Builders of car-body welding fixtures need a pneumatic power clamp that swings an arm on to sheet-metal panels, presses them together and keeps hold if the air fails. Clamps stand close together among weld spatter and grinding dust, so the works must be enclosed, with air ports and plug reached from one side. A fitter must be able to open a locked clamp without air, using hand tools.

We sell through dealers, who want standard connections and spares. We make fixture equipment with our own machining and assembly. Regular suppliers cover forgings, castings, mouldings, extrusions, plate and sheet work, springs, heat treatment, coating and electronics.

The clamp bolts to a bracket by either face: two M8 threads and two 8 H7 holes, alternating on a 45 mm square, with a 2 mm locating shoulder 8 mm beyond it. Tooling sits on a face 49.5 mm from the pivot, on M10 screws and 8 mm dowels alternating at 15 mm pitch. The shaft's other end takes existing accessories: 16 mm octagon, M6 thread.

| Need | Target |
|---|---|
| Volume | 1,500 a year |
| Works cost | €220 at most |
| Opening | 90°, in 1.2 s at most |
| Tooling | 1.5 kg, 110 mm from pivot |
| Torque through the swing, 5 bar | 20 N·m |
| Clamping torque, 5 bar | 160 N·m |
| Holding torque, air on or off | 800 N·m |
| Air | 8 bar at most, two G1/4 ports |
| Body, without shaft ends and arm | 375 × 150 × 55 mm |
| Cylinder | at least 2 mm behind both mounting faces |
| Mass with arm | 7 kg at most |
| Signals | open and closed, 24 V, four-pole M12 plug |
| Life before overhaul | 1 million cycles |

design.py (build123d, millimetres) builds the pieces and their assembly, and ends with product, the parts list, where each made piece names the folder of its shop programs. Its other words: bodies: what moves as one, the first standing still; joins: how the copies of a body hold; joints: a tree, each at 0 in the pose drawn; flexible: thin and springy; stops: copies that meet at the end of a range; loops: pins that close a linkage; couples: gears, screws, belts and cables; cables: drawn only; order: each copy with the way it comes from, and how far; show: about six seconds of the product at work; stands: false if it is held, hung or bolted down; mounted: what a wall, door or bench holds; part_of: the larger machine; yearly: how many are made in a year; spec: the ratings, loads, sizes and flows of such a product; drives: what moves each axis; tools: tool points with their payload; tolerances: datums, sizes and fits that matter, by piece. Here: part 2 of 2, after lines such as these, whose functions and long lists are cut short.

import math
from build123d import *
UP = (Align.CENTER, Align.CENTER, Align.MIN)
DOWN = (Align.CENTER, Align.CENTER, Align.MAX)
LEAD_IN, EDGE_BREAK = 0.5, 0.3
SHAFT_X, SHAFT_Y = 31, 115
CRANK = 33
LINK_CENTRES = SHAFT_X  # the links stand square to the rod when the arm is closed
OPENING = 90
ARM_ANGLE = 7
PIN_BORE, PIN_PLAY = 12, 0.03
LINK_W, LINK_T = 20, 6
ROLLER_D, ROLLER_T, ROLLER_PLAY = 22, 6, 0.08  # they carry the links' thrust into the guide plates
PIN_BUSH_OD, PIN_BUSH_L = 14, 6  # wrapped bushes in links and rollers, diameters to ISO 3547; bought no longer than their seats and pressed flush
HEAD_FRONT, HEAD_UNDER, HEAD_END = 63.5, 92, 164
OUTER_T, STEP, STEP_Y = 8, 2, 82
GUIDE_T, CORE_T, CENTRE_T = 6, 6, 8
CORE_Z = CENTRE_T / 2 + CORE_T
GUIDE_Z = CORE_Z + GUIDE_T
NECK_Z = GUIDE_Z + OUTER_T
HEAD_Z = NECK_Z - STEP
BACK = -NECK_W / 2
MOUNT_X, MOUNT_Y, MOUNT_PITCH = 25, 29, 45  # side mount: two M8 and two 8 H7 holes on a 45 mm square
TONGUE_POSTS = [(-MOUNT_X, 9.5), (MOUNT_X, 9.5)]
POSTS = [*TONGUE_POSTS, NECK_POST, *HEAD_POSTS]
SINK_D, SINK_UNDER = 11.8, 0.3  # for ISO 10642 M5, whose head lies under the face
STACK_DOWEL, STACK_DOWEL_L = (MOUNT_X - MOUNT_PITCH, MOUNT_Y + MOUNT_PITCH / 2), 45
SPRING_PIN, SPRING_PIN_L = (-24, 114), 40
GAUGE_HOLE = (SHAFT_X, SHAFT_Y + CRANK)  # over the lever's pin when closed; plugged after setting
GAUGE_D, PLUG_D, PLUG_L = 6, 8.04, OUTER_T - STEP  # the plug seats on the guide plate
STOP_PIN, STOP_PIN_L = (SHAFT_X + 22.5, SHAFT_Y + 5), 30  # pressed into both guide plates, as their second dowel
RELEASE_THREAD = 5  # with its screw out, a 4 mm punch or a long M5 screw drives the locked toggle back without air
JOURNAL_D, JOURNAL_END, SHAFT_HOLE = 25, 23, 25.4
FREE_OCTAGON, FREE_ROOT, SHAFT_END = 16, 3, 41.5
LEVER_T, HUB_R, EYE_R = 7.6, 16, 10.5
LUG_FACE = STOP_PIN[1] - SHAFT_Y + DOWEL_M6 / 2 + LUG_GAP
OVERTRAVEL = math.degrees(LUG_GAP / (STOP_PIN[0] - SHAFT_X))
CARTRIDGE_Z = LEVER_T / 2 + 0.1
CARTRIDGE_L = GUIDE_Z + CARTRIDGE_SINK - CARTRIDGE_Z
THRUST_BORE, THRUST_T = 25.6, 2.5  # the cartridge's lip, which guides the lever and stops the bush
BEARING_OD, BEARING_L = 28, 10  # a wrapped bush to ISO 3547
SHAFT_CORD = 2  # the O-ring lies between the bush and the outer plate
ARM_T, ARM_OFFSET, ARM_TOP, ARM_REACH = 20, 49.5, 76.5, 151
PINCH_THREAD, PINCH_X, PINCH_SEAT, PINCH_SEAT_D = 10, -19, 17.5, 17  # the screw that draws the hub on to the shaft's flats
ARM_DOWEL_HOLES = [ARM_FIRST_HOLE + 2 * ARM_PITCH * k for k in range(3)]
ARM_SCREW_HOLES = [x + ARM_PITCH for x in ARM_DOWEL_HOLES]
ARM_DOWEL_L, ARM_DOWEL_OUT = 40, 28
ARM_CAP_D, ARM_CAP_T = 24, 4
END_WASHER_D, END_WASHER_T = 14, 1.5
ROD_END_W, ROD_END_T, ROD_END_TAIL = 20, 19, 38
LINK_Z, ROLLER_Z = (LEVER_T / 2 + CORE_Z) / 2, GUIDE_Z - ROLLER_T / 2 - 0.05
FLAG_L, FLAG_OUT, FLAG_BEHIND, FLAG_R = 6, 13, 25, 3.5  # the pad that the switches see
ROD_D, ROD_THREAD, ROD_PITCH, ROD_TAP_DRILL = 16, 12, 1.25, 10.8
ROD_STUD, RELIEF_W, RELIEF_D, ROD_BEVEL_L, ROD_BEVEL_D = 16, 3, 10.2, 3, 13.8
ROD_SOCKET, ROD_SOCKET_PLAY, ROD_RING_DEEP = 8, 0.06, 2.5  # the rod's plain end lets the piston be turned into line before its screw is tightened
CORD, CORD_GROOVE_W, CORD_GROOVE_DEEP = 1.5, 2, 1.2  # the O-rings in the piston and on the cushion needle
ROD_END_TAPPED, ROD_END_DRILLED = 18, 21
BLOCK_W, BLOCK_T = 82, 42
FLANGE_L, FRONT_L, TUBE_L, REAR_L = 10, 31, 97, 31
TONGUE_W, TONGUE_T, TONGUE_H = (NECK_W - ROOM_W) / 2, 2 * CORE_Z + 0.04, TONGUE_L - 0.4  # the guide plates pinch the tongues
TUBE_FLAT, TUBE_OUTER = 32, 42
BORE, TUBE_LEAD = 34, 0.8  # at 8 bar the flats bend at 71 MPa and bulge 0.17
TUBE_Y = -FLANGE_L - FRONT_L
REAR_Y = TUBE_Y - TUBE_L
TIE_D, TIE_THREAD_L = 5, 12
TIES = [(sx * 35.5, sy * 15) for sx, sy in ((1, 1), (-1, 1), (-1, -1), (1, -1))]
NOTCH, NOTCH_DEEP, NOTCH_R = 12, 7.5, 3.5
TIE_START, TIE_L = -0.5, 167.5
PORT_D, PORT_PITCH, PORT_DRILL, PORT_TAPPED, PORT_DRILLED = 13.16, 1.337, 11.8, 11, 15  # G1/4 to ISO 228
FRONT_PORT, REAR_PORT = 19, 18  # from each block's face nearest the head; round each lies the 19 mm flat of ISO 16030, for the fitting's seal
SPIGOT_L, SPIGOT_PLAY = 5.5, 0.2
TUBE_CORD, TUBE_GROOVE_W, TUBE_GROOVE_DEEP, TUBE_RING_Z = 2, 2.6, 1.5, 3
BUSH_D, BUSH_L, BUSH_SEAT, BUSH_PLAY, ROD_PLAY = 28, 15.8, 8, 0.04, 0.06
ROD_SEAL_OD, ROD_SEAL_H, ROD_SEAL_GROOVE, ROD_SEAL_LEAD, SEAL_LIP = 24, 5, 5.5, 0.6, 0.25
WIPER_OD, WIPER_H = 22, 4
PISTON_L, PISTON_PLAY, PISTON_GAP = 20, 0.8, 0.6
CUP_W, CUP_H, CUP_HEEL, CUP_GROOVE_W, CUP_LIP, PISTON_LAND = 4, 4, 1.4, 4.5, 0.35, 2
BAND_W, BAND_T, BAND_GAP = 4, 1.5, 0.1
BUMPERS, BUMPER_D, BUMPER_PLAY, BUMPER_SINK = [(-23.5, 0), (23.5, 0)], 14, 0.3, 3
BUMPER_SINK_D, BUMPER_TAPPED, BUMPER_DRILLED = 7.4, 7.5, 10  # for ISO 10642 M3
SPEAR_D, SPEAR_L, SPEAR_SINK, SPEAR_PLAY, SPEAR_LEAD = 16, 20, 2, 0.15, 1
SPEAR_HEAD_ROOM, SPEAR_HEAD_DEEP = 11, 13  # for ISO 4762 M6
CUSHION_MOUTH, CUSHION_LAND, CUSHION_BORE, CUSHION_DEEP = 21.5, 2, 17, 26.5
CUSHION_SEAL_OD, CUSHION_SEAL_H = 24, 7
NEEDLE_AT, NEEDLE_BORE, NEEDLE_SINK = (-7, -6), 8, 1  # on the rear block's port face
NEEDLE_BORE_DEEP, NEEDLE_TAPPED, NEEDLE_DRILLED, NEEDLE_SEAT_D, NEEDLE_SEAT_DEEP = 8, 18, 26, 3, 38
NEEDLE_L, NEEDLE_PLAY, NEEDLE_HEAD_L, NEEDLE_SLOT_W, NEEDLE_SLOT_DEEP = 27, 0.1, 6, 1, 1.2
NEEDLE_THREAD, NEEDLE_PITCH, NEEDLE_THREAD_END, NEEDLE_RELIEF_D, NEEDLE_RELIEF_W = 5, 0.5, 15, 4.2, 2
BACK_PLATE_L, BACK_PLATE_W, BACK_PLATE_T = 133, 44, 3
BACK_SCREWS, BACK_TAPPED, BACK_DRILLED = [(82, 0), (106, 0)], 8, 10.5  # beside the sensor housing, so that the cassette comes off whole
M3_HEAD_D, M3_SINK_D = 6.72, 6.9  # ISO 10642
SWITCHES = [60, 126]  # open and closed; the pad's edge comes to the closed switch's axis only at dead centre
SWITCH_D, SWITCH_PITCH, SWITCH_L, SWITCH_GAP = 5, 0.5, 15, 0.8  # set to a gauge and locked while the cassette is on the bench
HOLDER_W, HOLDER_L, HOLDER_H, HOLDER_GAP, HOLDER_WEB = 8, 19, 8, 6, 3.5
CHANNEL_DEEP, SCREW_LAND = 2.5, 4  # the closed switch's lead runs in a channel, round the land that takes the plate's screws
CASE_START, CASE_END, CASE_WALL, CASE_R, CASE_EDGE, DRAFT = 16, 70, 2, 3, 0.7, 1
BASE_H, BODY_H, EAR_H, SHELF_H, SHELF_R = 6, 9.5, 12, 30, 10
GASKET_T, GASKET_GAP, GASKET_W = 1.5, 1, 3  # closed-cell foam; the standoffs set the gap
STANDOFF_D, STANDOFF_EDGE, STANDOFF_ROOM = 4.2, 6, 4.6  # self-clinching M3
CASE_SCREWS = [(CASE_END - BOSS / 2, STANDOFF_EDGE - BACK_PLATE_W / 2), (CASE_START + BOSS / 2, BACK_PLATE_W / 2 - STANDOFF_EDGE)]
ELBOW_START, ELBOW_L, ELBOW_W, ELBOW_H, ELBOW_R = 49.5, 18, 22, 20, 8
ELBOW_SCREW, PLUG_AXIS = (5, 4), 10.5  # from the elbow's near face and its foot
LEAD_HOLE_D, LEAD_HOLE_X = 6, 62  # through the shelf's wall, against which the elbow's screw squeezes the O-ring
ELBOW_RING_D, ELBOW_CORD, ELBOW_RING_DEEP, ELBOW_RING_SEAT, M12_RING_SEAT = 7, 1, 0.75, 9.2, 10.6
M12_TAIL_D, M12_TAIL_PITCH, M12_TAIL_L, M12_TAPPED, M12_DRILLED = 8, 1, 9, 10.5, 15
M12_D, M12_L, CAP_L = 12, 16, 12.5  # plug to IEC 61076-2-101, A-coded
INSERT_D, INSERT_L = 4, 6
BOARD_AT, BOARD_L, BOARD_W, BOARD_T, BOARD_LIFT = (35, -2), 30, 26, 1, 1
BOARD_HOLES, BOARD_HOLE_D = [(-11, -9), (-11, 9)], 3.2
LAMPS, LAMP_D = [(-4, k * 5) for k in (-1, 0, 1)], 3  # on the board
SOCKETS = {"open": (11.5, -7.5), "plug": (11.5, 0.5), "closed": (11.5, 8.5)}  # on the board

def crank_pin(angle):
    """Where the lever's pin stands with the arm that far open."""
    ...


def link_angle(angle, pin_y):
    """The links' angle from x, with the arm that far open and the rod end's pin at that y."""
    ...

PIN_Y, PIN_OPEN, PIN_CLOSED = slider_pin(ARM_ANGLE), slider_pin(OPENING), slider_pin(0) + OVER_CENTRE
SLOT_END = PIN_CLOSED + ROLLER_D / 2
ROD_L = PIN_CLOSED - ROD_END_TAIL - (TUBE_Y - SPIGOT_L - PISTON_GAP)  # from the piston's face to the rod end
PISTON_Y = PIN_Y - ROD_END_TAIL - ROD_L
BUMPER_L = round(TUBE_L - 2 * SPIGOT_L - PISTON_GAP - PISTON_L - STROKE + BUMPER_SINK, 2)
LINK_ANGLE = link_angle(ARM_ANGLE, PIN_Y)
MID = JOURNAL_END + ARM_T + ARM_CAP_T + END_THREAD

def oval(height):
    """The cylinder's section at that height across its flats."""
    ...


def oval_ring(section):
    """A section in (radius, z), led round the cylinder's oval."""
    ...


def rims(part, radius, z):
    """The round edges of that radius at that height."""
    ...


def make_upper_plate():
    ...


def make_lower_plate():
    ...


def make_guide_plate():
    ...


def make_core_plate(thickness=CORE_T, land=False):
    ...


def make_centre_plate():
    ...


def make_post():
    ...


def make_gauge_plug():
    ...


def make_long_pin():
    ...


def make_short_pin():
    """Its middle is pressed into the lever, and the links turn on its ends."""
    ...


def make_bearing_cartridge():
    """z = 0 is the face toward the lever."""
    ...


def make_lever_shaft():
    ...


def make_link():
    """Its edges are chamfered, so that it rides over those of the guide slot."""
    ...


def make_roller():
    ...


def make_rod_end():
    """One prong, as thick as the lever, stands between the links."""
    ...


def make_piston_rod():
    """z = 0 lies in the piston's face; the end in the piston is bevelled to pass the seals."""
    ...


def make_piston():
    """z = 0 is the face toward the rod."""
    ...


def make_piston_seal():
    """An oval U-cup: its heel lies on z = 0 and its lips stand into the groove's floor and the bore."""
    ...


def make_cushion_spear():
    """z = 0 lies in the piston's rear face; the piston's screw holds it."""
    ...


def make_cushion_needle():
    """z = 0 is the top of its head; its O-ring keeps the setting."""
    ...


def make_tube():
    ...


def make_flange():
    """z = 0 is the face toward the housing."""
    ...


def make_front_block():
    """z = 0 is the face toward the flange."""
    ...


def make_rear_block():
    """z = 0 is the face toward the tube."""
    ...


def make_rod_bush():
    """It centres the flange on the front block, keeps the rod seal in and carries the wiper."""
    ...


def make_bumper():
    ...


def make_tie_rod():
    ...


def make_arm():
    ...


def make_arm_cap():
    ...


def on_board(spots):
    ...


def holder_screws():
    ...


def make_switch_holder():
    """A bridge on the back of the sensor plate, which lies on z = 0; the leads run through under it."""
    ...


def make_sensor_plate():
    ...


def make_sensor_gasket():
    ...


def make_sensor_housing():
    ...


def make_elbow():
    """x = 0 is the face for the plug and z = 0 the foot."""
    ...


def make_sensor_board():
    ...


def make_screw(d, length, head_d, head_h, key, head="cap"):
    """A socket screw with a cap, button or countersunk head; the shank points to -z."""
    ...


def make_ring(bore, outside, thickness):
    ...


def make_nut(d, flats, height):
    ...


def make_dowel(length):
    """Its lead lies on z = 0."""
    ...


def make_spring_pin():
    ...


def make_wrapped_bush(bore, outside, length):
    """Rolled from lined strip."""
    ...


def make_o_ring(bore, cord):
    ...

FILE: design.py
def make_tube_seal():
    """A round O-ring, lying in the spigot's oval groove."""
    with BuildSketch() as cord:
        with Locations((BORE / 2 - TUBE_GROOVE_DEEP + TUBE_CORD / 2, 0)):
            Circle(TUBE_CORD / 2)
    return oval_ring(cord.sketch)


def make_wear_band():
    with BuildPart() as band:
        extrude(oval(BORE - 2 * BAND_GAP) - oval(BORE - 2 * (BAND_GAP + BAND_T)), amount=BAND_W / 2 - 0.05, both=True)
        Box(1, BORE, BAND_W, align=(Align.CENTER, Align.MIN, Align.CENTER), mode=Mode.SUBTRACT)  # its butt joint
    return band.part


def make_rod_seal():
    """A U-cup with its heel on z = 0."""
    r, out, h = ROD_D / 2, ROD_SEAL_OD / 2, ROD_SEAL_H
    side = [(out - 0.1, 0), (out - 0.2, 0.4 * h), (out + SEAL_LIP, 0.82 * h), (out - 0.5, h), (out - 1.2, h), ((r + out) / 2 + 0.3, 0.55 * h)]
    with BuildPart() as seal:
        with BuildSketch(Plane.XZ):
            Polygon(*side, *[(r + out - x, z) for x, z in side[::-1]], align=None)
        revolve(axis=Axis.Z)
    return seal.part


def make_cushion_seal():
    """It floats in its groove with its heel on z = 0, and lifts off that face to let the air in for closing."""
    r, out, h = SPEAR_D / 2, CUSHION_SEAL_OD / 2 - 0.3, CUSHION_SEAL_H - 0.4
    with BuildPart() as seal:
        with BuildSketch(Plane.XZ):
            Polygon((r + 0.3, 0), (out, 0), (out, h), (r + 1.5, h), (r - SEAL_LIP, 0.6 * h), (r + 0.3, 0.3 * h), align=None)
        revolve(axis=Axis.Z)
    return seal.part


def make_wiper():
    r, out = ROD_D / 2, WIPER_OD / 2
    with BuildPart() as wiper:
        with BuildSketch(Plane.XZ):
            Polygon((r + 0.5, -WIPER_H), (out + 0.15, -WIPER_H), (out + 0.15, 0), (r + 1.3, 0), (r + 0.5, 1.2), (r - SEAL_LIP, 1.2), (r + 0.5, -1), align=None)
        revolve(axis=Axis.Z)
    return wiper.part


def make_port_plug():
    """A hollow shipping plug; z = 0 is the block's face."""
    r = PORT_D / 2
    with BuildPart() as plug:
        with BuildSketch(Plane.XZ):
            Polygon((0, -6), (r, -6), (r, 0), (r + 0.4, 0), (r + 1, 5), (8.5, 5), (8.5, 6), (r + 0.2, 6), (r - 1.2, -5), (0, -5), align=None)
        revolve(axis=Axis.Z)
    return plug.part


def make_switch():
    """Its sensing face lies on z = 0."""
    with BuildPart() as switch:
        Cylinder(SWITCH_D / 2, SWITCH_L, align=UP)
        chamfer(switch.edges().filter_by(GeomType.CIRCLE), 0.3)
    return switch.part


def make_m12_plug():
    """Its shoulder lies on z = 0 and its four pins point to +z."""
    with BuildPart() as plug:
        Cylinder(M12_D / 2, M12_L, align=UP)
        Cylinder(M12_TAIL_D / 2, M12_TAIL_L, align=DOWN)
        chamfer(rims(plug, M12_D / 2, M12_L), LEAD_IN)
        with Locations((0, 0, M12_L)):
            Cylinder(4.3, 9, align=DOWN, mode=Mode.SUBTRACT)
        with Locations((0, 0, M12_L - 9)):
            with PolarLocations(2.5, 4, 45):
                Cylinder(0.5, 6, align=UP)
            with Locations((0, 4.2)):  # the A key
                Box(1.2, 1.4, 8, align=UP)
    return plug.part


def make_dust_cap():
    """z = 0 is the inside of its closed end."""
    r = M12_D / 2
    with BuildPart() as cap:
        with BuildSketch(Plane.XZ):
            Polygon((0, 0), (r - 0.02, 0), (r - 0.02, 1.5 - CAP_L), (r + 1, 1.5 - CAP_L), (r + 1, 0), (r + 2.5, 0.3), (r + 2.5, 1.5), (r, 1.5), (r - 0.5, 0.9), (0, 0.9), align=None)
        revolve(axis=Axis.Z)
    return cap.part


def make_insert():
    with BuildPart() as insert:
        Cylinder(INSERT_D / 2, INSERT_L, align=DOWN)
        Hole(3 / 2)
    return insert.part


def make_light_pipe():
    """Its flange lies under z = 0, against the inside of the wall."""
    with BuildPart() as pipe:
        Cylinder(LAMP_D / 2 - 0.06, CASE_WALL, align=UP)
        Cylinder(LAMP_D / 2 + 0.6, 0.8, align=DOWN)
    return pipe.part


def at(x, y, z=0):
    """A place measured from the rod's axis in the middle plane."""
    return Pos(x, y, MID + z)


def on_rod(y, x=0, z=0):
    """The same, with the piece's z along the rod."""
    return at(x, y, z) * Rot(-90, 0, 0)


FLIP = Rot(180, 0, 0)
SIDES = (FLIP, Rot(0, 0, 0))  # lower, upper
SHAFT = at(SHAFT_X, SHAFT_Y)
ARM = SHAFT * Rot(0, 0, ARM_ANGLE) * Pos(0, 0, -JOURNAL_END)
CASSETTE = Plane((BACK, 0, MID), x_dir=(0, 1, 0), z_dir=(-1, 0, 0)).location
CASE = CASSETTE * Pos(0, 0, BACK_PLATE_T)
HOUSING = CASE * Pos(0, 0, GASKET_GAP)
ELBOW = HOUSING * Pos(ELBOW_START, 0, BODY_H)
ELBOW_BOLT = ELBOW * Pos(ELBOW_SCREW[0], -ELBOW_W / 2, ELBOW_SCREW[1]) * Rot(90, 0, 0)
M12 = ELBOW * Pos(0, 0, PLUG_AXIS) * Rot(0, -90, 0)
PORTS = [-FLANGE_L - FRONT_PORT, REAR_Y - REAR_PORT]
NUT_SEAT = REAR_Y - REAR_L + NOTCH_DEEP
BUMPER_FACE = REAR_Y + SPIGOT_L - BUMPER_SINK + BUMPER_L
NEEDLE = on_rod(REAR_Y) * Location((NEEDLE_SINK - BLOCK_W / 2, *NEEDLE_AT), (0, -90, 0))
RELEASE = on_rod(HEAD_END)
LINKS = [at(0, PIN_Y, z) * Rot(0, 0, LINK_ANGLE) for z in (-LINK_Z, LINK_Z)]
ROLLERS = [at(0, PIN_Y, z) for z in (-ROLLER_Z, ROLLER_Z)]

if __name__ == "__main__":
    guide_plate, core_plate, post, gauge_plug = make_guide_plate(), make_core_plate(), make_post(), make_gauge_plug()
    cartridge, bearing_bush, shaft_seal = make_bearing_cartridge(), make_wrapped_bush(JOURNAL_D, BEARING_OD, BEARING_L), make_o_ring(JOURNAL_D, SHAFT_CORD)
    roller, pin_bush, bumper, switch_holder = make_roller(), make_wrapped_bush(PIN_BORE, PIN_BUSH_OD, PIN_BUSH_L), make_bumper(), make_switch_holder()
    link, piston_seal, tube_seal, tie_rod, port_plug = make_link(), make_piston_seal(), make_tube_seal(), make_tie_rod(), make_port_plug()
    plate_screw, case_screw = make_screw(5, 16, 11.2, 0, 3, "countersunk"), make_screw(3, 5, 5.5, 3, 2.5)
    sunk_screw, board_screw = make_screw(3, 10, M3_HEAD_D, 0, 2, "countersunk"), make_screw(3, 4, 5.7, 1.65, 2, "button")
    tie_washer, tie_nut, m3_washer = make_ring(5.3, 10, 1), make_nut(5, 8, 4.7), make_ring(3.2, 7, 0.5)
    arm_dowel, switch, light_pipe = make_dowel(ARM_DOWEL_L), make_switch(), make_light_pipe()
    switch_nut, board_standoff = make_nut(SWITCH_D, 7, 2.5), make_ring(3, STANDOFF_D, BACK_PLATE_T + BOARD_LIFT)
    case_seats = [HOUSING * Pos(x, y, z) for (x, y), z in zip(CASE_SCREWS, (EAR_H, BASE_H))]
    assembly = Compound(children=[
        at(0, 0, -GUIDE_Z) * make_lower_plate(),  # Lower plate-1
        at(0, 0, GUIDE_Z) * make_upper_plate(),  # Upper plate-1
        *[at(0, 0, z) * guide_plate for z in (-GUIDE_Z, CORE_Z)],  # Guide plate
        *[at(0, 0, z) * core_plate for z in (-CORE_Z, CENTRE_T / 2)],  # Core plate
        at(0, 0, -CENTRE_T / 2) * make_centre_plate(),  # Centre plate-1
        *[at(x, y) * post for x, y in POSTS],  # Post
        *[at(x, y) * side * Pos(0, 0, NECK_Z - STEP * (y > STEP_Y) - SINK_UNDER) * plate_screw for side in SIDES for x, y in POSTS],  # Plate screw
        at(*STACK_DOWEL, -STACK_DOWEL_L / 2) * make_dowel(STACK_DOWEL_L),  # Stack dowel-1
        at(*SPRING_PIN, SPRING_PIN_L / 2) * make_spring_pin(),  # Spring pin-1
        at(*STOP_PIN, -GUIDE_Z) * make_dowel(STOP_PIN_L),  # Stop pin-1
        *[at(*GAUGE_HOLE) * side * Pos(0, 0, HEAD_Z - PLUG_L / 2) * gauge_plug for side in SIDES],  # Gauge plug
        *[SHAFT * side * Pos(0, 0, CARTRIDGE_Z) * cartridge for side in SIDES],  # Bearing cartridge
        *[SHAFT * Pos(0, 0, way * (CARTRIDGE_Z + THRUST_T + BEARING_L / 2)) * bearing_bush for way in (-1, 1)],  # Bearing bush
        *[SHAFT * side * Pos(0, 0, CARTRIDGE_Z + (THRUST_T + BEARING_L + CARTRIDGE_L) / 2) * shaft_seal for side in SIDES],  # Shaft O-ring
        RELEASE * make_ring(5.3, 10, 1),  # Release washer-1
        RELEASE * Pos(0, 0, 1) * make_screw(RELEASE_THREAD, 6, 9.5, 2.75, 3, "button"),  # Release screw-1
        SHAFT * Rot(0, 0, ARM_ANGLE) * make_lever_shaft(),  # Lever shaft-1
        ARM * make_arm(),  # Arm-1
        *[ARM * Pos(x, ARM_OFFSET - ARM_DOWEL_OUT + ARM_DOWEL_L, -ARM_T / 2) * Rot(90, 0, 0) * arm_dowel for x in ARM_DOWEL_HOLES[1:]],  # Arm dowel
        ARM * FLIP * Pos(0, 0, ARM_T + ARM_CAP_T / 2) * make_arm_cap(),  # Arm cap-1
        ARM * FLIP * Pos(0, 0, ARM_T + ARM_CAP_T) * make_screw(6, 16, 10, 6, 5),  # Arm screw-1
        ARM * Pos(PINCH_X, PINCH_SEAT, -ARM_T / 2) * Rot(-90, 0, 0) * make_screw(PINCH_THREAD, 35, 16, 10, 8),  # Pinch screw-1
        SHAFT * Pos(0, 0, SHAFT_END) * make_ring(6.4, END_WASHER_D, END_WASHER_T),  # Shaft end washer-1
        SHAFT * Pos(0, 0, SHAFT_END + END_WASHER_T) * make_screw(6, 12, 10, 6, 5),  # Shaft end screw-1
        at(*crank_pin(ARM_ANGLE)) * make_short_pin(),  # Short pin-1
        at(0, PIN_Y) * make_long_pin(),  # Long pin-1
        *[place * Pos(0, 0, -LINK_T / 2) * link for place in LINKS],  # Link
        *[place * Pos(x, 0) * pin_bush for place in LINKS for x in (0, LINK_CENTRES)],  # Link bush
        *[place * roller for place in ROLLERS],  # Roller
        *[place * pin_bush for place in ROLLERS],  # Roller bush
        at(0, PIN_Y) * make_rod_end(),  # Rod end-1
        on_rod(PISTON_Y) * make_piston_rod(),  # Piston rod-1
        on_rod(PISTON_Y) * make_piston(),  # Piston-1
        on_rod(PISTON_Y - ROD_RING_DEEP) * make_o_ring(ROD_D, CORD),  # Piston O-ring-1
        on_rod(PISTON_Y - PISTON_L) * make_cushion_spear(),  # Cushion spear-1
        on_rod(PISTON_Y - PISTON_L - SPEAR_L + SPEAR_HEAD_DEEP) * FLIP * make_screw(6, 30, 10, 6, 5),  # Piston screw-1
        *[on_rod(PISTON_Y - PISTON_L / 2) * side * Pos(0, 0, PISTON_L / 2 - PISTON_LAND - CUP_GROOVE_W) * piston_seal for side in SIDES],  # Piston seal
        on_rod(PISTON_Y - PISTON_L / 2) * make_wear_band(),  # Wear band-1
        on_rod(0) * make_flange(),  # Flange-1
        on_rod(-FLANGE_L) * make_front_block(),  # Front block-1
        on_rod(TUBE_Y) * make_tube(),  # Cylinder tube-1
        on_rod(REAR_Y) * make_rear_block(),  # Rear block-1
        on_rod(BUSH_L - BUSH_SEAT - FLANGE_L) * make_rod_bush(),  # Rod bush-1
        on_rod(BUSH_L - BUSH_SEAT - FLANGE_L) * make_wiper(),  # Rod wiper-1
        on_rod(-FLANGE_L - BUSH_SEAT) * FLIP * make_rod_seal(),  # Rod seal-1
        *[on_rod(y) * tube_seal for y in (TUBE_Y - TUBE_RING_Z, REAR_Y + TUBE_RING_Z)],  # Tube O-ring
        *[on_rod(BUMPER_FACE - BUMPER_L / 2, x, z) * bumper for x, z in BUMPERS],  # Bumper
        *[on_rod(BUMPER_FACE - (BUMPER_SINK_D - M3_HEAD_D) / 2, x, z) * sunk_screw for x, z in BUMPERS],  # Bumper screw
        on_rod(REAR_Y + SPIGOT_L - CUSHION_LAND - CUSHION_SEAL_H) * make_cushion_seal(),  # Cushion seal-1
        NEEDLE * make_cushion_needle(),  # Cushion needle-1
        NEEDLE * Pos(0, 0, -NEEDLE_HEAD_L / 2) * make_o_ring(5.5, CORD),  # Needle O-ring-1
        *[on_rod(TIE_START - TIE_L / 2, x, z) * tie_rod for x, z in TIES],  # Tie rod
        *[on_rod(NUT_SEAT, x, z) * FLIP * tie_washer for x, z in TIES],  # Tie rod washer
        *[on_rod(NUT_SEAT - 1, x, z) * FLIP * tie_nut for x, z in TIES],  # Tie rod nut
        *[at(-BLOCK_W / 2, y) * Rot(0, -90, 0) * port_plug for y in PORTS],  # Port plug
        *[at(-FLAG_OUT - SWITCH_GAP, y) * Rot(0, -90, 0) * switch for y in SWITCHES],  # Proximity switch
        *[CASSETTE * Pos(x, 0) * switch_holder for x in SWITCHES],  # Switch holder
        *[CASSETTE * Pos(x, 0, -HOLDER_H) * FLIP * Rot(0, 0, 30) * switch_nut for x in SWITCHES],  # Switch nut
        CASSETTE * make_sensor_plate(),  # Sensor plate-1
        *[CASE * Pos(x, y, (M3_HEAD_D - M3_SINK_D) / 2) * sunk_screw for x, y in BACK_SCREWS],  # Sensor plate screw
        *[CASE * Pos(x, y, (M3_HEAD_D - M3_SINK_D) / 2) * sunk_screw for x, y in holder_screws()],  # Holder screw
        *[CASSETTE * Pos(x, y) * board_standoff for x, y in on_board(BOARD_HOLES)],  # Board standoff
        CASSETTE * Pos(*CASE_SCREWS[0]) * make_ring(3, STANDOFF_D, BACK_PLATE_T + GASKET_GAP + EAR_H),  # Long standoff-1
        CASSETTE * Pos(*CASE_SCREWS[1]) * make_ring(3, STANDOFF_D, BACK_PLATE_T + GASKET_GAP + BASE_H),  # Short standoff-1
        CASE * Pos(*BOARD_AT, BOARD_LIFT) * make_sensor_board(),  # Sensor board-1
        *[CASE * Pos(x, y, BOARD_LIFT + BOARD_T) * board_screw for x, y in on_board(BOARD_HOLES)],  # Board screw
        CASE * Pos(0, 0, (GASKET_GAP - GASKET_T) / 2) * make_sensor_gasket(),  # Sensor gasket-1
        HOUSING * make_sensor_housing(),  # Sensor housing-1
        *[seat * m3_washer for seat in case_seats],  # Housing washer
        *[seat * Pos(0, 0, 0.5) * case_screw for seat in case_seats],  # Housing screw
        *[HOUSING * Pos(x, y, BASE_H - CASE_WALL) * light_pipe for x, y in on_board(LAMPS)],  # Light pipe
        ELBOW * make_elbow(),  # Elbow-1

        ELBOW * Pos(LEAD_HOLE_X - ELBOW_START, (ELBOW_W - ELBOW_RING_DEEP) / 2, PLUG_AXIS) * Rot(90, 0, 0) * make_o_ring(ELBOW_RING_D, ELBOW_CORD),  # Elbow O-ring-1
        M12 * Pos(0, 0, -ELBOW_RING_DEEP / 2) * make_o_ring(M12_TAIL_D, ELBOW_CORD),  # Plug O-ring-1
        ELBOW_BOLT * m3_washer,  # Elbow washer-1
        ELBOW_BOLT * Pos(0, 0, 0.5) * make_screw(3, 30, 5.7, 1.65, 2, "button"),  # Elbow screw-1
        ELBOW_BOLT * Pos(0, 0, -ELBOW_W) * make_insert(),  # Elbow insert-1
        M12 * make_m12_plug(),  # M12 plug-1
        M12 * Pos(0, 0, M12_L) * make_dust_cap(),  # Dust cap-1
    ])


def copies(name, first, last=None):
    """Name-1 to Name-first, or Name-first to Name-last."""
    return [f"{name}-{k}" for k in (range(first, last + 1) if last else range(1, first + 1))]


def made(name, material, finish, **more):
    return {name: {"folder": name.lower().replace(" ", "_"), "material": material, "finish": finish, **more}}


def thread(male, d, pitch, start, end):
    return {"male": male, "d": d, "pitch": pitch, "from": start, "to": end}


def spot(place, x=0, y=0, z=0):
    return [round(v, 3) for v in (place * Pos(x, y, z)).position]


def lead(colour, *stations):
    """A lead through (along, down, out) places of the cassette, each with its heading."""
    turn = Location((0, 0, 0), CASE.orientation)
    return {"d": 1.5, "finish": colour, "through": [["frame", spot(CASE, *place), spot(turn, *way)] for place, way in stations]}


BLACK, BRIGHT = "#33373a blackened steel", "#e4e4e0 aluminium"
LINED = {"material": "mild steel strip with sintered bronze and PTFE lining", "finish": "tin-plated steel"}
PISTON_AREA = TUBE_FLAT * BORE + math.pi * BORE**2 / 4
SWINGING, HOLDING = 20, 800
TOOL_REACH = ARM_SCREW_HOLES[1]
TOOL_POINT = spot(ARM, TOOL_REACH, ARM_OFFSET, -ARM_T / 2)
PORT_MOUTH = 8 - BLOCK_W / 2
SWITCH_TAIL = FLAG_OUT + SWITCH_GAP + SWITCH_L + BACK - BACK_PLATE_T
CHANNEL_Y, CHANNEL_Z, PLUG_Z = CENTRE_T / 2 + 1.5, -BACK_PLATE_T - 0.9, GASKET_GAP + BODY_H + PLUG_AXIS
SHELF_MIDDLE = (ELBOW_W + BACK_PLATE_W) / 4
SOCKET = {name: (BOARD_AT[0] + BOARD_L / 2, BOARD_AT[1] + y, BOARD_LIFT + BOARD_T + 1.5) for name, (_, y) in SOCKETS.items()}
STANDOFFS = [*copies("Board standoff", 2), "Long standoff-1", "Short standoff-1"]
X, Y, Z = [1, 0, 0], [0, 1, 0], [0, 0, 1]
FROM_BACK, FROM_REAR, FROM_BELOW = [-1, 0, 0], [0, -1, 0], [0, 0, -1]


def put(names, way=None, travel=None, **more):
    return {"put": [names] if isinstance(names, str) else names, **({"from": way, "travel": travel} if way else {}), **more}


def bushed(name, k, bushes):
    """A piece with its bushes pressed in, as a group."""
    return {"group": f"{name.lower()} {k}", "steps": [put(f"{name}-{k}"), put(bushes, Z, 15)]}


def switch_group(k):
    return {"group": f"switch {k}", "steps": [put(f"Switch holder-{k}"), put(f"Proximity switch-{k}", FROM_BACK, 25), put(f"Switch nut-{k}", X, 15)]}


product = {
    "name": "Pneumatic toggle power clamp, 50 mm",
    "yearly": 1500,
    "pieces": {
        **made("Lower plate", "steel C45", BLACK),
        **made("Upper plate", "steel C45", BLACK),
        **made("Guide plate", "wear steel 450 HB", BLACK),  # the rollers press its track at 1220 MPa when clamping 160 N m
        **made("Core plate", "steel C45", BLACK),
        **made("Centre plate", "steel C45", BLACK),
        **made("Post", "free-cutting steel 11SMnPb30", "blackened steel"),
        **made("Gauge plug", "free-cutting steel 11SMnPb30", BLACK),
        **made("Bearing cartridge", "steel C45", "blackened steel"),
        **made("Lever shaft", "alloy steel 42CrMo4", "blackened steel"),
        **made("Arm", "alloy steel 42CrMo4", "#fb8c2c paint", inside="steel"),  # 30 HRC as sold; only the socket is hardened, far from the dowels
        **made("Arm cap", "steel C45", "blackened steel"),
        **made("Short pin", "bearing steel 100Cr6", "ground steel"),
        **made("Long pin", "bearing steel 100Cr6", "ground steel"),
        **made("Link", "steel C45", "steel"),
        **made("Roller", "bearing steel 100Cr6", "ground steel"),
        **made("Rod end", "steel C45", "steel", threads=[thread(False, ROD_THREAD, ROD_PITCH, [0, -ROD_END_TAIL, 0], [0, ROD_END_TAPPED - ROD_END_TAIL, 0])]),
        # The rod's bar is bought ground and hard-chromed, and its cut ends stay bare
        **made("Piston rod", "hardened shaft steel", "chrome", threads=[thread(True, ROD_THREAD, ROD_PITCH, [0, 0, ROD_L + RELIEF_W], [0, 0, ROD_L + ROD_STUD])]),
        **made("Piston", "aluminium 6061-T6", "aluminium"),
        **made("Piston seal", "rubber NBR", "black rubber"),
        **made("Flange", "aluminium 6061-T6", BRIGHT, threads=[thread(False, TIE_D, 0.8, [x, y, 0], [x, y, -FLANGE_L]) for x, y in TIES]),
        **made("Front block", "aluminium 6061-T6", BRIGHT),
        **made("Cylinder tube", "aluminium 6061-T6", "#7c3a70 anodised aluminium"),
        **made("Rear block", "aluminium 6061-T6", BRIGHT, threads=[thread(False, NEEDLE_THREAD, NEEDLE_PITCH, *[[deep - BLOCK_W / 2, *NEEDLE_AT] for deep in (NEEDLE_BORE_DEEP, NEEDLE_TAPPED)])]),
        **made("Cushion spear", "aluminium 6061-T6", "aluminium"),
        **made("Cushion needle", "brass C360", "brass", threads=[thread(True, NEEDLE_THREAD, NEEDLE_PITCH, [0, 0, -NEEDLE_HEAD_L - NEEDLE_RELIEF_W], [0, 0, -NEEDLE_THREAD_END])]),
        **made("Rod bush", "phosphor bronze", "bronze"),
        **made("Bumper", "PA6", "white plastic"),
        **made("Tie rod", "steel C45", "blackened steel", threads=[thread(True, TIE_D, 0.8, [0, 0, way * TIE_L / 2], [0, 0, way * (TIE_L / 2 - TIE_THREAD_L)]) for way in (1, -1)]),
        **made("Sensor plate", "mild steel S235", BLACK),
        **made("Switch holder", "aluminium 6061-T6", "aluminium", threads=[thread(False, SWITCH_D, SWITCH_PITCH, [0, 0, HOLDER_WEB - HOLDER_H], [0, 0, -HOLDER_H])]),
        **made("Sensor board", "FR4", "green plastic"),
        **made("Sensor gasket", "foam", "black rubber"),  # closed-cell NBR
        **made("Sensor housing", "PA6-GF30", "#26292a plastic"),
        **made("Elbow", "aluminium 6061-T6", "#8c8f8e anodised aluminium"),
        "Plate screw": {"bought": "ISO10642 M5x16", "finish": "#4c4f4d blackened steel"},
        "Stack dowel": {"bought": "hardened dowel pin 8 m6 x 45, steel, ISO 8734", "material": "hardened steel, 60 HRC", "finish": BLACK, "grams": 17.7},
        "Spring pin": {"bought": "slotted spring pin ISO 8752 8 x 40, heavy duty, 42.76 kN", "material": "spring steel", "finish": "blackened steel", "grams": 8.9},
        "Stop pin": {"bought": "hardened dowel pin 8 m6 x 30, steel, ISO 8734", "material": "hardened steel, 60 HRC", "finish": "ground steel", "grams": 11.8},
        "Bearing bush": {"bought": "wrapped composite bush 25 x 28 x 10", **LINED, "grams": 9},
        **{name: {"bought": "wrapped composite bush 12 x 14 x 6, length 0 / -0.3", **LINED, "grams": 1.8} for name in ("Link bush", "Roller bush")},
        "Release washer": {"bought": "NYLON M5"},
        "Release screw": {"bought": "ISO7380 M5x6", "finish": "blackened steel"},
        "Shaft O-ring": {"bought": "ORING 25x2", "material": "rubber NBR", "finish": "black rubber"},
        "Arm dowel": {"bought": "hardened dowel pin 8 m6 x 40, steel, ISO 8734", "material": "hardened steel, 60 HRC", "finish": "ground steel", "grams": 15.8},
        "Arm screw": {"bought": "ISO4762 M6x16", "finish": "blackened steel"},
        "Pinch screw": {"bought": "ISO4762 M10x35", "finish": "blackened steel"},
        "Shaft end washer": {"bought": "lock washer DIN 6796 M6, 14 x 1.5, blackened steel", "material": "spring steel", "finish": "blackened steel", "grams": 1.4},
        "Shaft end screw": {"bought": "ISO4762 M6x12", "finish": "blackened steel"},
        "Piston O-ring": {"bought": "ORING 16x1.5", "material": "rubber NBR", "finish": "black rubber"},
        "Piston screw": {"bought": "ISO4762 M6x30", "finish": "blackened steel"},
        "Bumper screw": {"bought": "ISO10642 M3x10", "finish": "blackened steel"},
        "Cushion seal": {"bought": "cushion seal 16 x 24 x 7 with check valve action, polyurethane", "material": "polyurethane rubber", "finish": "blue rubber", "grams": 1.6},
        "Needle O-ring": {"bought": "ORING 5.5x1.5", "material": "rubber NBR", "finish": "black rubber"},
        "Wear band": {"bought": "guide strip 4 x 1.5, PTFE with bronze, cut to length", "material": "PTFE", "finish": "brown plastic", "grams": 3, "flexible": True},
        "Rod wiper": {"bought": "rod wiper 16 x 22 x 4, polyurethane", "material": "polyurethane rubber", "finish": "blue rubber", "grams": 0.8},
        "Rod seal": {"bought": "rod seal 16 x 24 x 5, polyurethane u-cup", "material": "polyurethane rubber", "finish": "blue rubber", "grams": 1.2},
        "Tube O-ring": {"bought": "O-ring 50 x 2, NBR 70", "material": "rubber NBR", "finish": "black rubber", "grams": 0.6},
        "Tie rod washer": {"bought": "ISO7089 M5", "finish": "blackened steel"},
        "Tie rod nut": {"bought": "ISO4032 M5", "finish": "blackened steel"},
        "Port plug": {"bought": "threaded shipping plug G1/4, polyethylene", "material": "LDPE", "finish": "#b8282c plastic", "grams": 0.7, "threads": [thread(True, PORT_D, PORT_PITCH, [0, 0, 0], [0, 0, -6])]},
        "Proximity switch": {"bought": "inductive proximity sensor M5 x 0.5 x 15, PNP, 10 to 30 V, 100 mA, range 1.5 mm, lead with JST SH plug", "material": "stainless steel", "finish": "stainless steel", "grams": 3,
                             "threads": [thread(True, SWITCH_D, SWITCH_PITCH, [0, 0, 0], [0, 0, SWITCH_L])]},
        "Switch nut": {"bought": "sensor lock nut M5 x 0.5, hexagon 7, 2.5 thick", "material": "stainless steel", "finish": "stainless steel", "grams": 0.45,
                       "threads": [thread(False, SWITCH_D, SWITCH_PITCH, [0, 0, 0], [0, 0, 2.5])]},
        "Sensor plate screw": {"bought": "ISO10642 M3x10", "finish": "blackened steel"},
        "Holder screw": {"bought": "ISO10642 M3x10", "finish": "blackened steel"},
        "Board standoff": {"bought": "STANDOFF M3x4"},
        "Long standoff": {"bought": "STANDOFF M3x16"},
        "Short standoff": {"bought": "STANDOFF M3x10"},
        "Board screw": {"bought": "ISO7380 M3x4"},
        "Housing washer": {"bought": "ISO7089 M3", "finish": "blackened steel"},
        "Housing screw": {"bought": "ISO4762 M3x5", "finish": "blackened steel"},
        "Light pipe": {"bought": "flanged light pipe for a 3 mm hole in a 2 mm wall, polycarbonate", "material": "PC", "finish": "clear", "grams": 0.05},
        "Elbow O-ring": {"bought": "ORING 7x1", "material": "rubber NBR", "finish": "black rubber"},
        "Plug O-ring": {"bought": "ORING 8x1", "material": "rubber NBR", "finish": "black rubber"},
        "Elbow washer": {"bought": "ISO7089 M3", "finish": "stainless steel"},
        "Elbow screw": {"bought": "ISO7380 M3x30", "finish": "stainless steel"},
        "Elbow insert": {"bought": "INSERT M3x6"},
        "M12 plug": {"bought": "panel plug connector M12 A, 4 pins, 250 V, 4 A, M8 x 1 tail, lead with JST SH plug", "material": "brass, nickel plated", "finish": "nickel", "grams": 9,
                     "threads": [thread(True, M12_TAIL_D, M12_TAIL_PITCH, [0, 0, 0], [0, 0, -M12_TAIL_L])]},
        "Dust cap": {"bought": "push-on dust cap for M12 plugs, polyethylene", "material": "LDPE", "finish": "#cfc88a plastic", "grams": 0.6},
    },
    "bodies": {
        "frame": ["Lower plate-1"],
        "piston": ["Piston-1", "Piston O-ring-1", "Cushion spear-1", "Piston screw-1", *copies("Piston seal", 2), "Wear band-1", "Piston rod-1", "Rod end-1", "Long pin-1"],
        "links": [*copies("Link", 2), *copies("Link bush", 4)],
        "rollers": [*copies("Roller", 2), *copies("Roller bush", 2)],
        "arm": ["Lever shaft-1", "Short pin-1", "Arm-1", *copies("Arm dowel", 2), "Arm cap-1", "Arm screw-1", "Pinch screw-1", "Shaft end washer-1", "Shaft end screw-1"],
    },
    "joins": [
        *[[pin, plate, "press"] for pin in ("Stack dowel-1", "Spring pin-1") for plate in ("Lower plate-1", *copies("Guide plate", 2), "Upper plate-1")],
        *[["Spring pin-1", plate, "press"] for plate in (*copies("Core plate", 2), "Centre plate-1")],
        ["Gauge plug-1", "Lower plate-1", "press"], ["Gauge plug-2", "Upper plate-1", "press"],
        *[[f"Bearing cartridge-{k}", f"Guide plate-{k}", "press"] for k in (1, 2)],
        *[[f"Bearing bush-{k}", f"Bearing cartridge-{k}", "press"] for k in (1, 2)],
        *[["Stop pin-1", plate, "press"] for plate in copies("Guide plate", 2)],
        *[[f"Link bush-{k}", f"Link-{(k + 1) // 2}", "press"] for k in (1, 2, 3, 4)],
        *[[f"Roller bush-{k}", f"Roller-{k}", "press"] for k in (1, 2)],
        *[[dowel, "Arm-1", "press"] for dowel in copies("Arm dowel", 2)],
        ["Arm-1", "Lever shaft-1", "clamp"],
        *[[pipe, "Sensor housing-1", "glue"] for pipe in copies("Light pipe", 3)],
        *[[standoff, "Sensor plate-1", "press"] for standoff in STANDOFFS],  # clinched: their hexagon heads, sunk in the plate's back, are not drawn
        ["Elbow insert-1", "Sensor housing-1", "press"],  # knurled and set in hot
        ["Short pin-1", "Lever shaft-1", "press"],
        ["Dust cap-1", "M12 plug-1", "press"],  # pushed over the plug's thread by hand, and taken off before use
    ],
    "joints": [
        {"name": "piston", "type": "slide", "on": "frame", "moves": "piston", "at": spot(at(0, PISTON_Y)), "axis": Y, "range": [PIN_OPEN - PIN_Y, PIN_CLOSED - PIN_Y]},
        {"name": "links", "type": "hinge", "on": "piston", "moves": "links", "at": spot(at(0, PIN_Y)), "axis": Z, "range": [link_angle(0, PIN_CLOSED) - LINK_ANGLE, link_angle(OPENING, PIN_OPEN) - LINK_ANGLE]},
        {"name": "rollers", "type": "hinge", "on": "piston", "moves": "rollers", "at": spot(at(0, PIN_Y)), "axis": Z},
        {"name": "arm", "type": "hinge", "on": "frame", "moves": "arm", "at": spot(SHAFT), "axis": Z, "range": [-ARM_ANGLE, OPENING - ARM_ANGLE]},
    ],
    "loops": [{"between": ["links", "arm"], "at": spot(at(*crank_pin(ARM_ANGLE))), "axis": Z}],
    "couples": [{"follows": "rollers", "drive": "piston", "between": ["Roller-1", "Guide plate-1"], "friction": True}],
    "stops": [
        {"joint": "piston", "at": PIN_OPEN - PIN_Y, "between": ["Piston-1", "Bumper-1"]},
        {"joint": "piston", "at": PIN_CLOSED - PIN_Y, "between": ["Roller-1", "Guide plate-1"]},
        {"joint": "arm", "at": -ARM_ANGLE - OVERTRAVEL, "between": ["Lever shaft-1", "Stop pin-1"]},
    ],
    # The piston's force at 5 bar and at 8 bar. With a friction of 0.1 in the bushes and 90 N of drag in the seals, 5 bar gives 21 N m or more through the swing;
    # locking 160 N m takes 760 of its 998 N of push, and releasing it 600 of its 897 N of pull.
    "drives": [{"joint": "piston", "by": ["Cylinder tube-1", "Piston-1"], "rated": round(0.5 * PISTON_AREA), "peak": round(0.8 * PISTON_AREA), "speed": 65}],
    "tools": [{"on": "Arm-1", "at": TOOL_POINT, "payload_kg": 1.5}],  # the fixture's clamping block; an estimate
    # Air: 2 to 8 bar from the fixture's 5/2 valve; the rear port closes the arm and the front port opens it. The fixture's dump valve is the stop.
    # Supply: 24 V DC, 0.25 A at most, from the fixture's controller on pins 1 (+) and 3 (0 V) of the M12 plug; its lead goes to J1 of the board.
    # Open switch: fed through J2, signal on pin 2, yellow lamp. Closed switch: fed through J3, signal on pin 4, red lamp. Green lamp: supply.
    # Each lead has a keyed plug and 30 mm to spare, so that the sensor housing can be lifted off; neither is drawn
    "cables": [
        lead("grey plastic", ((ELBOW_START + M12_TAIL_L, 0, PLUG_Z), X), ((LEAD_HOLE_X + 1.5, 5, PLUG_Z), Y), ((LEAD_HOLE_X + 1, ELBOW_W / 2 + 1, PLUG_Z), Y),
             ((LEAD_HOLE_X + 1, SHELF_MIDDLE + 1.5, PLUG_Z - 6), FROM_BELOW), ((LEAD_HOLE_X, ELBOW_W / 2, BASE_H), [-0.3, -1, 0]), (SOCKET["plug"], FROM_BACK)),
        lead("black plastic", ((SWITCHES[0], 0, SWITCH_TAIL), Z), ((SWITCHES[0] - 1, -1, 0), [-0.3, -0.4, 1]), (SOCKET["open"], FROM_BACK)),
        lead("black plastic", ((SWITCHES[1], 0, SWITCH_TAIL), Z), ((SWITCHES[1] - 4.5, 0, CHANNEL_Z), FROM_BACK), ((BACK_SCREWS[1][0] + SCREW_LAND + 1, CHANNEL_Y, CHANNEL_Z), FROM_BACK),
             ((BACK_SCREWS[0][0] - SCREW_LAND - 1, CHANNEL_Y, CHANNEL_Z), FROM_BACK), ((SWITCHES[0] + 6, 1, CHANNEL_Z), FROM_BACK),
             ((SWITCHES[0] + 0.5, 1.2, -0.5), [-0.6, 0.2, 1]), (SOCKET["closed"], FROM_BACK)),
    ],
    # Thread lock goes on the plate, arm, piston, bumper, holder and sensor plate screws, on the rod's stud and on the tie rods' ends in the flange.
    # The head is packed with grease, and its plates and the sensor plate are bedded in a sealant that does not set; neither is drawn
    # The toggle is laid into the open head from the bottom up, so that each piece rests on the one before.
    "order": [
        put("Lower plate-1"),
        put("Guide plate-1", Z, 10),
        {"group": "lower bearing", "steps": [put("Bearing cartridge-1"), put("Bearing bush-1", FROM_BELOW, 15), put("Shaft O-ring-1", FROM_BELOW, 5)]},
        put("@lower bearing", Z, 20),
        put("Stop pin-1", Z, 20),
        put(copies("Post", 6), Z, 10),
        put(copies("Plate screw", 6), FROM_BELOW, 20),
        put("Core plate-1", Z, 40),
        put("Centre plate-1", Z, 40),
        put("Core plate-2", Z, 40),
        bushed("Roller", 1, "Roller bush-1"),
        put("@roller 1", Z, 35),
        put("Long pin-1", Z, 35),
        bushed("Link", 1, copies("Link bush", 2)),
        put("@link 1", Z, 30),
        {"group": "lever", "steps": [put("Lever shaft-1"), put("Short pin-1", Z, 20)]},
        put("@lever", Z, 60),
        {"group": "cylinder", "steps": [
            put("Front block-1"),
            put("Rod seal-1", Y, 20),
            put("Rod bush-1", Y, 20),
            put("Rod wiper-1", Y, 10),
            put("Tube O-ring-1", FROM_REAR, 10),
            put("Flange-1", Y, 20),
            {"group": "rod", "steps": [put("Piston rod-1"), put("Rod end-1", Y, 20)]},
            put("@rod", Y, 110),
            {"group": "piston", "steps": [put("Piston-1"), put("Piston O-ring-1", Y, 5), put("Piston seal-1", FROM_REAR, 10), put("Piston seal-2", Y, 10), put("Wear band-1", in_place="wound")]},
            put("@piston", FROM_REAR, 25),
            put("Cushion spear-1", FROM_REAR, 5),
            put("Piston screw-1", FROM_REAR, 45),
            put("Cylinder tube-1", FROM_REAR, 70),
            {"group": "rear end", "steps": [
                put("Rear block-1"),
                put("Cushion seal-1", Y, 12),
                put(copies("Bumper", 2), Y, 10),
                put(copies("Bumper screw", 2), Y, 15),
                put("Tube O-ring-2", Y, 10),
                {"group": "needle", "steps": [put("Cushion needle-1"), put("Needle O-ring-1", FROM_BACK, 5)]},
                put("@needle", FROM_BACK, 30),
            ]},
            put("@rear end", FROM_REAR, 15),
            put(copies("Tie rod", 4), FROM_REAR, 175),
            put(copies("Tie rod washer", 4), FROM_REAR, 12),
            put(copies("Tie rod nut", 4), FROM_REAR, 12),
        ]},
        put("@cylinder", Z, 45),
        bushed("Link", 2, copies("Link bush", 3, 4)),
        put("@link 2", Z, 40),
        put("Guide plate-2", Z, 35),
        bushed("Roller", 2, "Roller bush-2"),
        put("@roller 2", Z, 10),
        bushed("Bearing cartridge", 2, "Bearing bush-2"),
        put("@bearing cartridge 2", Z, 40),
        put("Shaft O-ring-2", Z, 30),
        put("Upper plate-1", Z, 30),
        put(["Stack dowel-1", "Spring pin-1"], Z, 50),
        put(copies("Plate screw", 7, 12), Z, 20),
        put("Gauge plug-1", FROM_BELOW, 10),
        put("Gauge plug-2", Z, 10),
        put("Release washer-1", Y, 5),
        put("Release screw-1", Y, 10),
        {"group": "cassette", "steps": [
            put("Sensor plate-1"),
            put(STANDOFFS, X, 20),
            switch_group(1),
            put("@switch 1", X, 10),
            switch_group(2),
            put("@switch 2", X, 10),
            put(copies("Holder screw", 4), FROM_BACK, 15),
            put("Sensor board-1", FROM_BACK, 20),
            put(copies("Board screw", 2), FROM_BACK, 10),
            put("Sensor gasket-1", FROM_BACK, 20),
            {"group": "sensor", "steps": [
                put("Sensor housing-1"),
                put(copies("Light pipe", 3), X, 8),
                put("Elbow insert-1", Z, 10),
                {"group": "elbow", "steps": [put("Elbow-1"), put("Plug O-ring-1", FROM_REAR, 5), put("M12 plug-1", FROM_REAR, 12), put("Elbow O-ring-1", FROM_BELOW, 5)]},
                {"put": ["@elbow"], "path": [[0, 0, 0.4], [-25, 0, 0]]},
                put("Elbow washer-1", Z, 15),
                put("Elbow screw-1", Z, 45),
            ]},
            put("@sensor", FROM_BACK, 20),
            put(copies("Housing washer", 2), FROM_BACK, 25),
            put(copies("Housing screw", 2), FROM_BACK, 35),
        ]},
        put("@cassette", FROM_BACK, 25),
        put(copies("Sensor plate screw", 2), FROM_BACK, 15),
        {"group": "arm", "steps": [put("Arm-1"), put(copies("Arm dowel", 2), spot(Rot(0, 0, ARM_ANGLE), y=-1), 15)]},
        put("@arm", FROM_BELOW, 25),
        put("Arm cap-1", FROM_BELOW, 5),
        put("Arm screw-1", FROM_BELOW, 20),
        put("Pinch screw-1", spot(Rot(0, 0, ARM_ANGLE), y=1), 40),
        put("Shaft end washer-1", Z, 5),
        put("Shaft end screw-1", Z, 15),
        put(copies("Port plug", 2), FROM_BACK, 10),
        put("Dust cap-1", FROM_REAR, 15),
    ],
    "show": [
        {"move": {"piston": PIN_OPEN - PIN_Y}, "seconds": 1.3},
        {"move": {"piston": PIN_CLOSED - PIN_Y}, "seconds": 1.5},
        {"light": True, "seconds": 0.8},
        {"move": {"piston": PIN_OPEN - PIN_Y}, "seconds": 1.3},
        {"move": {"piston": 0}, "seconds": 1.1},
    ],
    # These sizes set the travel past centre, keep the lug off its pin as the toggle locks, and bring the rod's axis on to the rollers' track.
    "tolerances": {
        "Guide plate": {"datums": [[0, MOUNT_Y, 0], [SHAFT_X, SHAFT_Y, GUIDE_T / 2], [*STACK_DOWEL, GUIDE_T / 2]], "features": [
            {"at": [-ROLLER_D / 2, PIN_CLOSED, GUIDE_T / 2], "place": 0.02},
            {"at": [0, SLOT_END, GUIDE_T / 2], "place": 0.05},
            {"at": [*STOP_PIN, GUIDE_T / 2], "size": "H7", "position": 0.03},
            *[{"at": [*place, GUIDE_T / 2], "size": "H7", "position": 0.04} for place in TONGUE_POSTS]]},
        "Link": {"datums": [[LINK_CENTRES / 2, 0, 0], [0, 0, LINK_T / 2]], "features": [{"at": [LINK_CENTRES, 0, LINK_T / 2], "size": "H7", "position": 0.03}]},
        "Lever shaft": {"datums": [[0, CRANK / 2, LEVER_T / 2], [JOURNAL_D / 2, 0, CORE_Z], [0, CRANK, 0]], "features": [
            {"at": [STOP_PIN[0] - SHAFT_X, LUG_FACE, 0], "place": 0.01},
            {"at": [0, CRANK, 0], "size": "H6", "position": 0.06}]},
        "Flange": {"datums": [[0, TONGUE_T / 2 + 5, 0], [BUSH_D / 2, 0, BUSH_SEAT / 2 - FLANGE_L]], "features": [{"at": [x, 0, y], "size": "H7", "position": 0.04} for x, y in TONGUE_POSTS]},
    },
    "stands": False,
    "mounted": ["Lower plate-1"],
    "part_of": "welding fixture for sheet-metal panels",
    "spec": {
        "grams": 5600,
        "volts": 24,
        "mates": [["Front block-1", "G1/4"], ["Rear block-1", "G1/4"], ["Lower plate-1", "M8"], ["Upper plate-1", "M8"]],
        # The torque that is there all through the swing; the toggle's clamping torque is given at "drives"
        "work": [{"drive": "piston", "by": "fluid", "out": "arm", "travel": OPENING, "newtons": 1000 * SWINGING, "rated": round(0.5 * PISTON_AREA)}],
        "loads": [
            {"on": "Arm-1", "newtons": round(1000 * HOLDING / TOOL_REACH), "way": spot(Rot(0, 0, ARM_ANGLE), y=1), "at": TOOL_POINT},
            {"joint": "arm", "newton_metres": HOLDING},
            {"in": "Cylinder tube-1", "bar": 8},
        ],
        # Each port fills and vents its own chamber, where "out" lies; the shipping plugs come out before use
        "flows": [
            {"of": "air", "bar": 8, "in": spot(at(PORT_MOUTH, PORTS[0])), "out": spot(at(-BORE / 2, TUBE_Y - SPIGOT_L - 2)), "bore": 5},
            {"of": "air", "bar": 8, "in": spot(at(PORT_MOUTH, PORTS[1])), "out": spot(at(0, REAR_Y + SPIGOT_L + 5)), "bore": 5},
        ],
    },
}
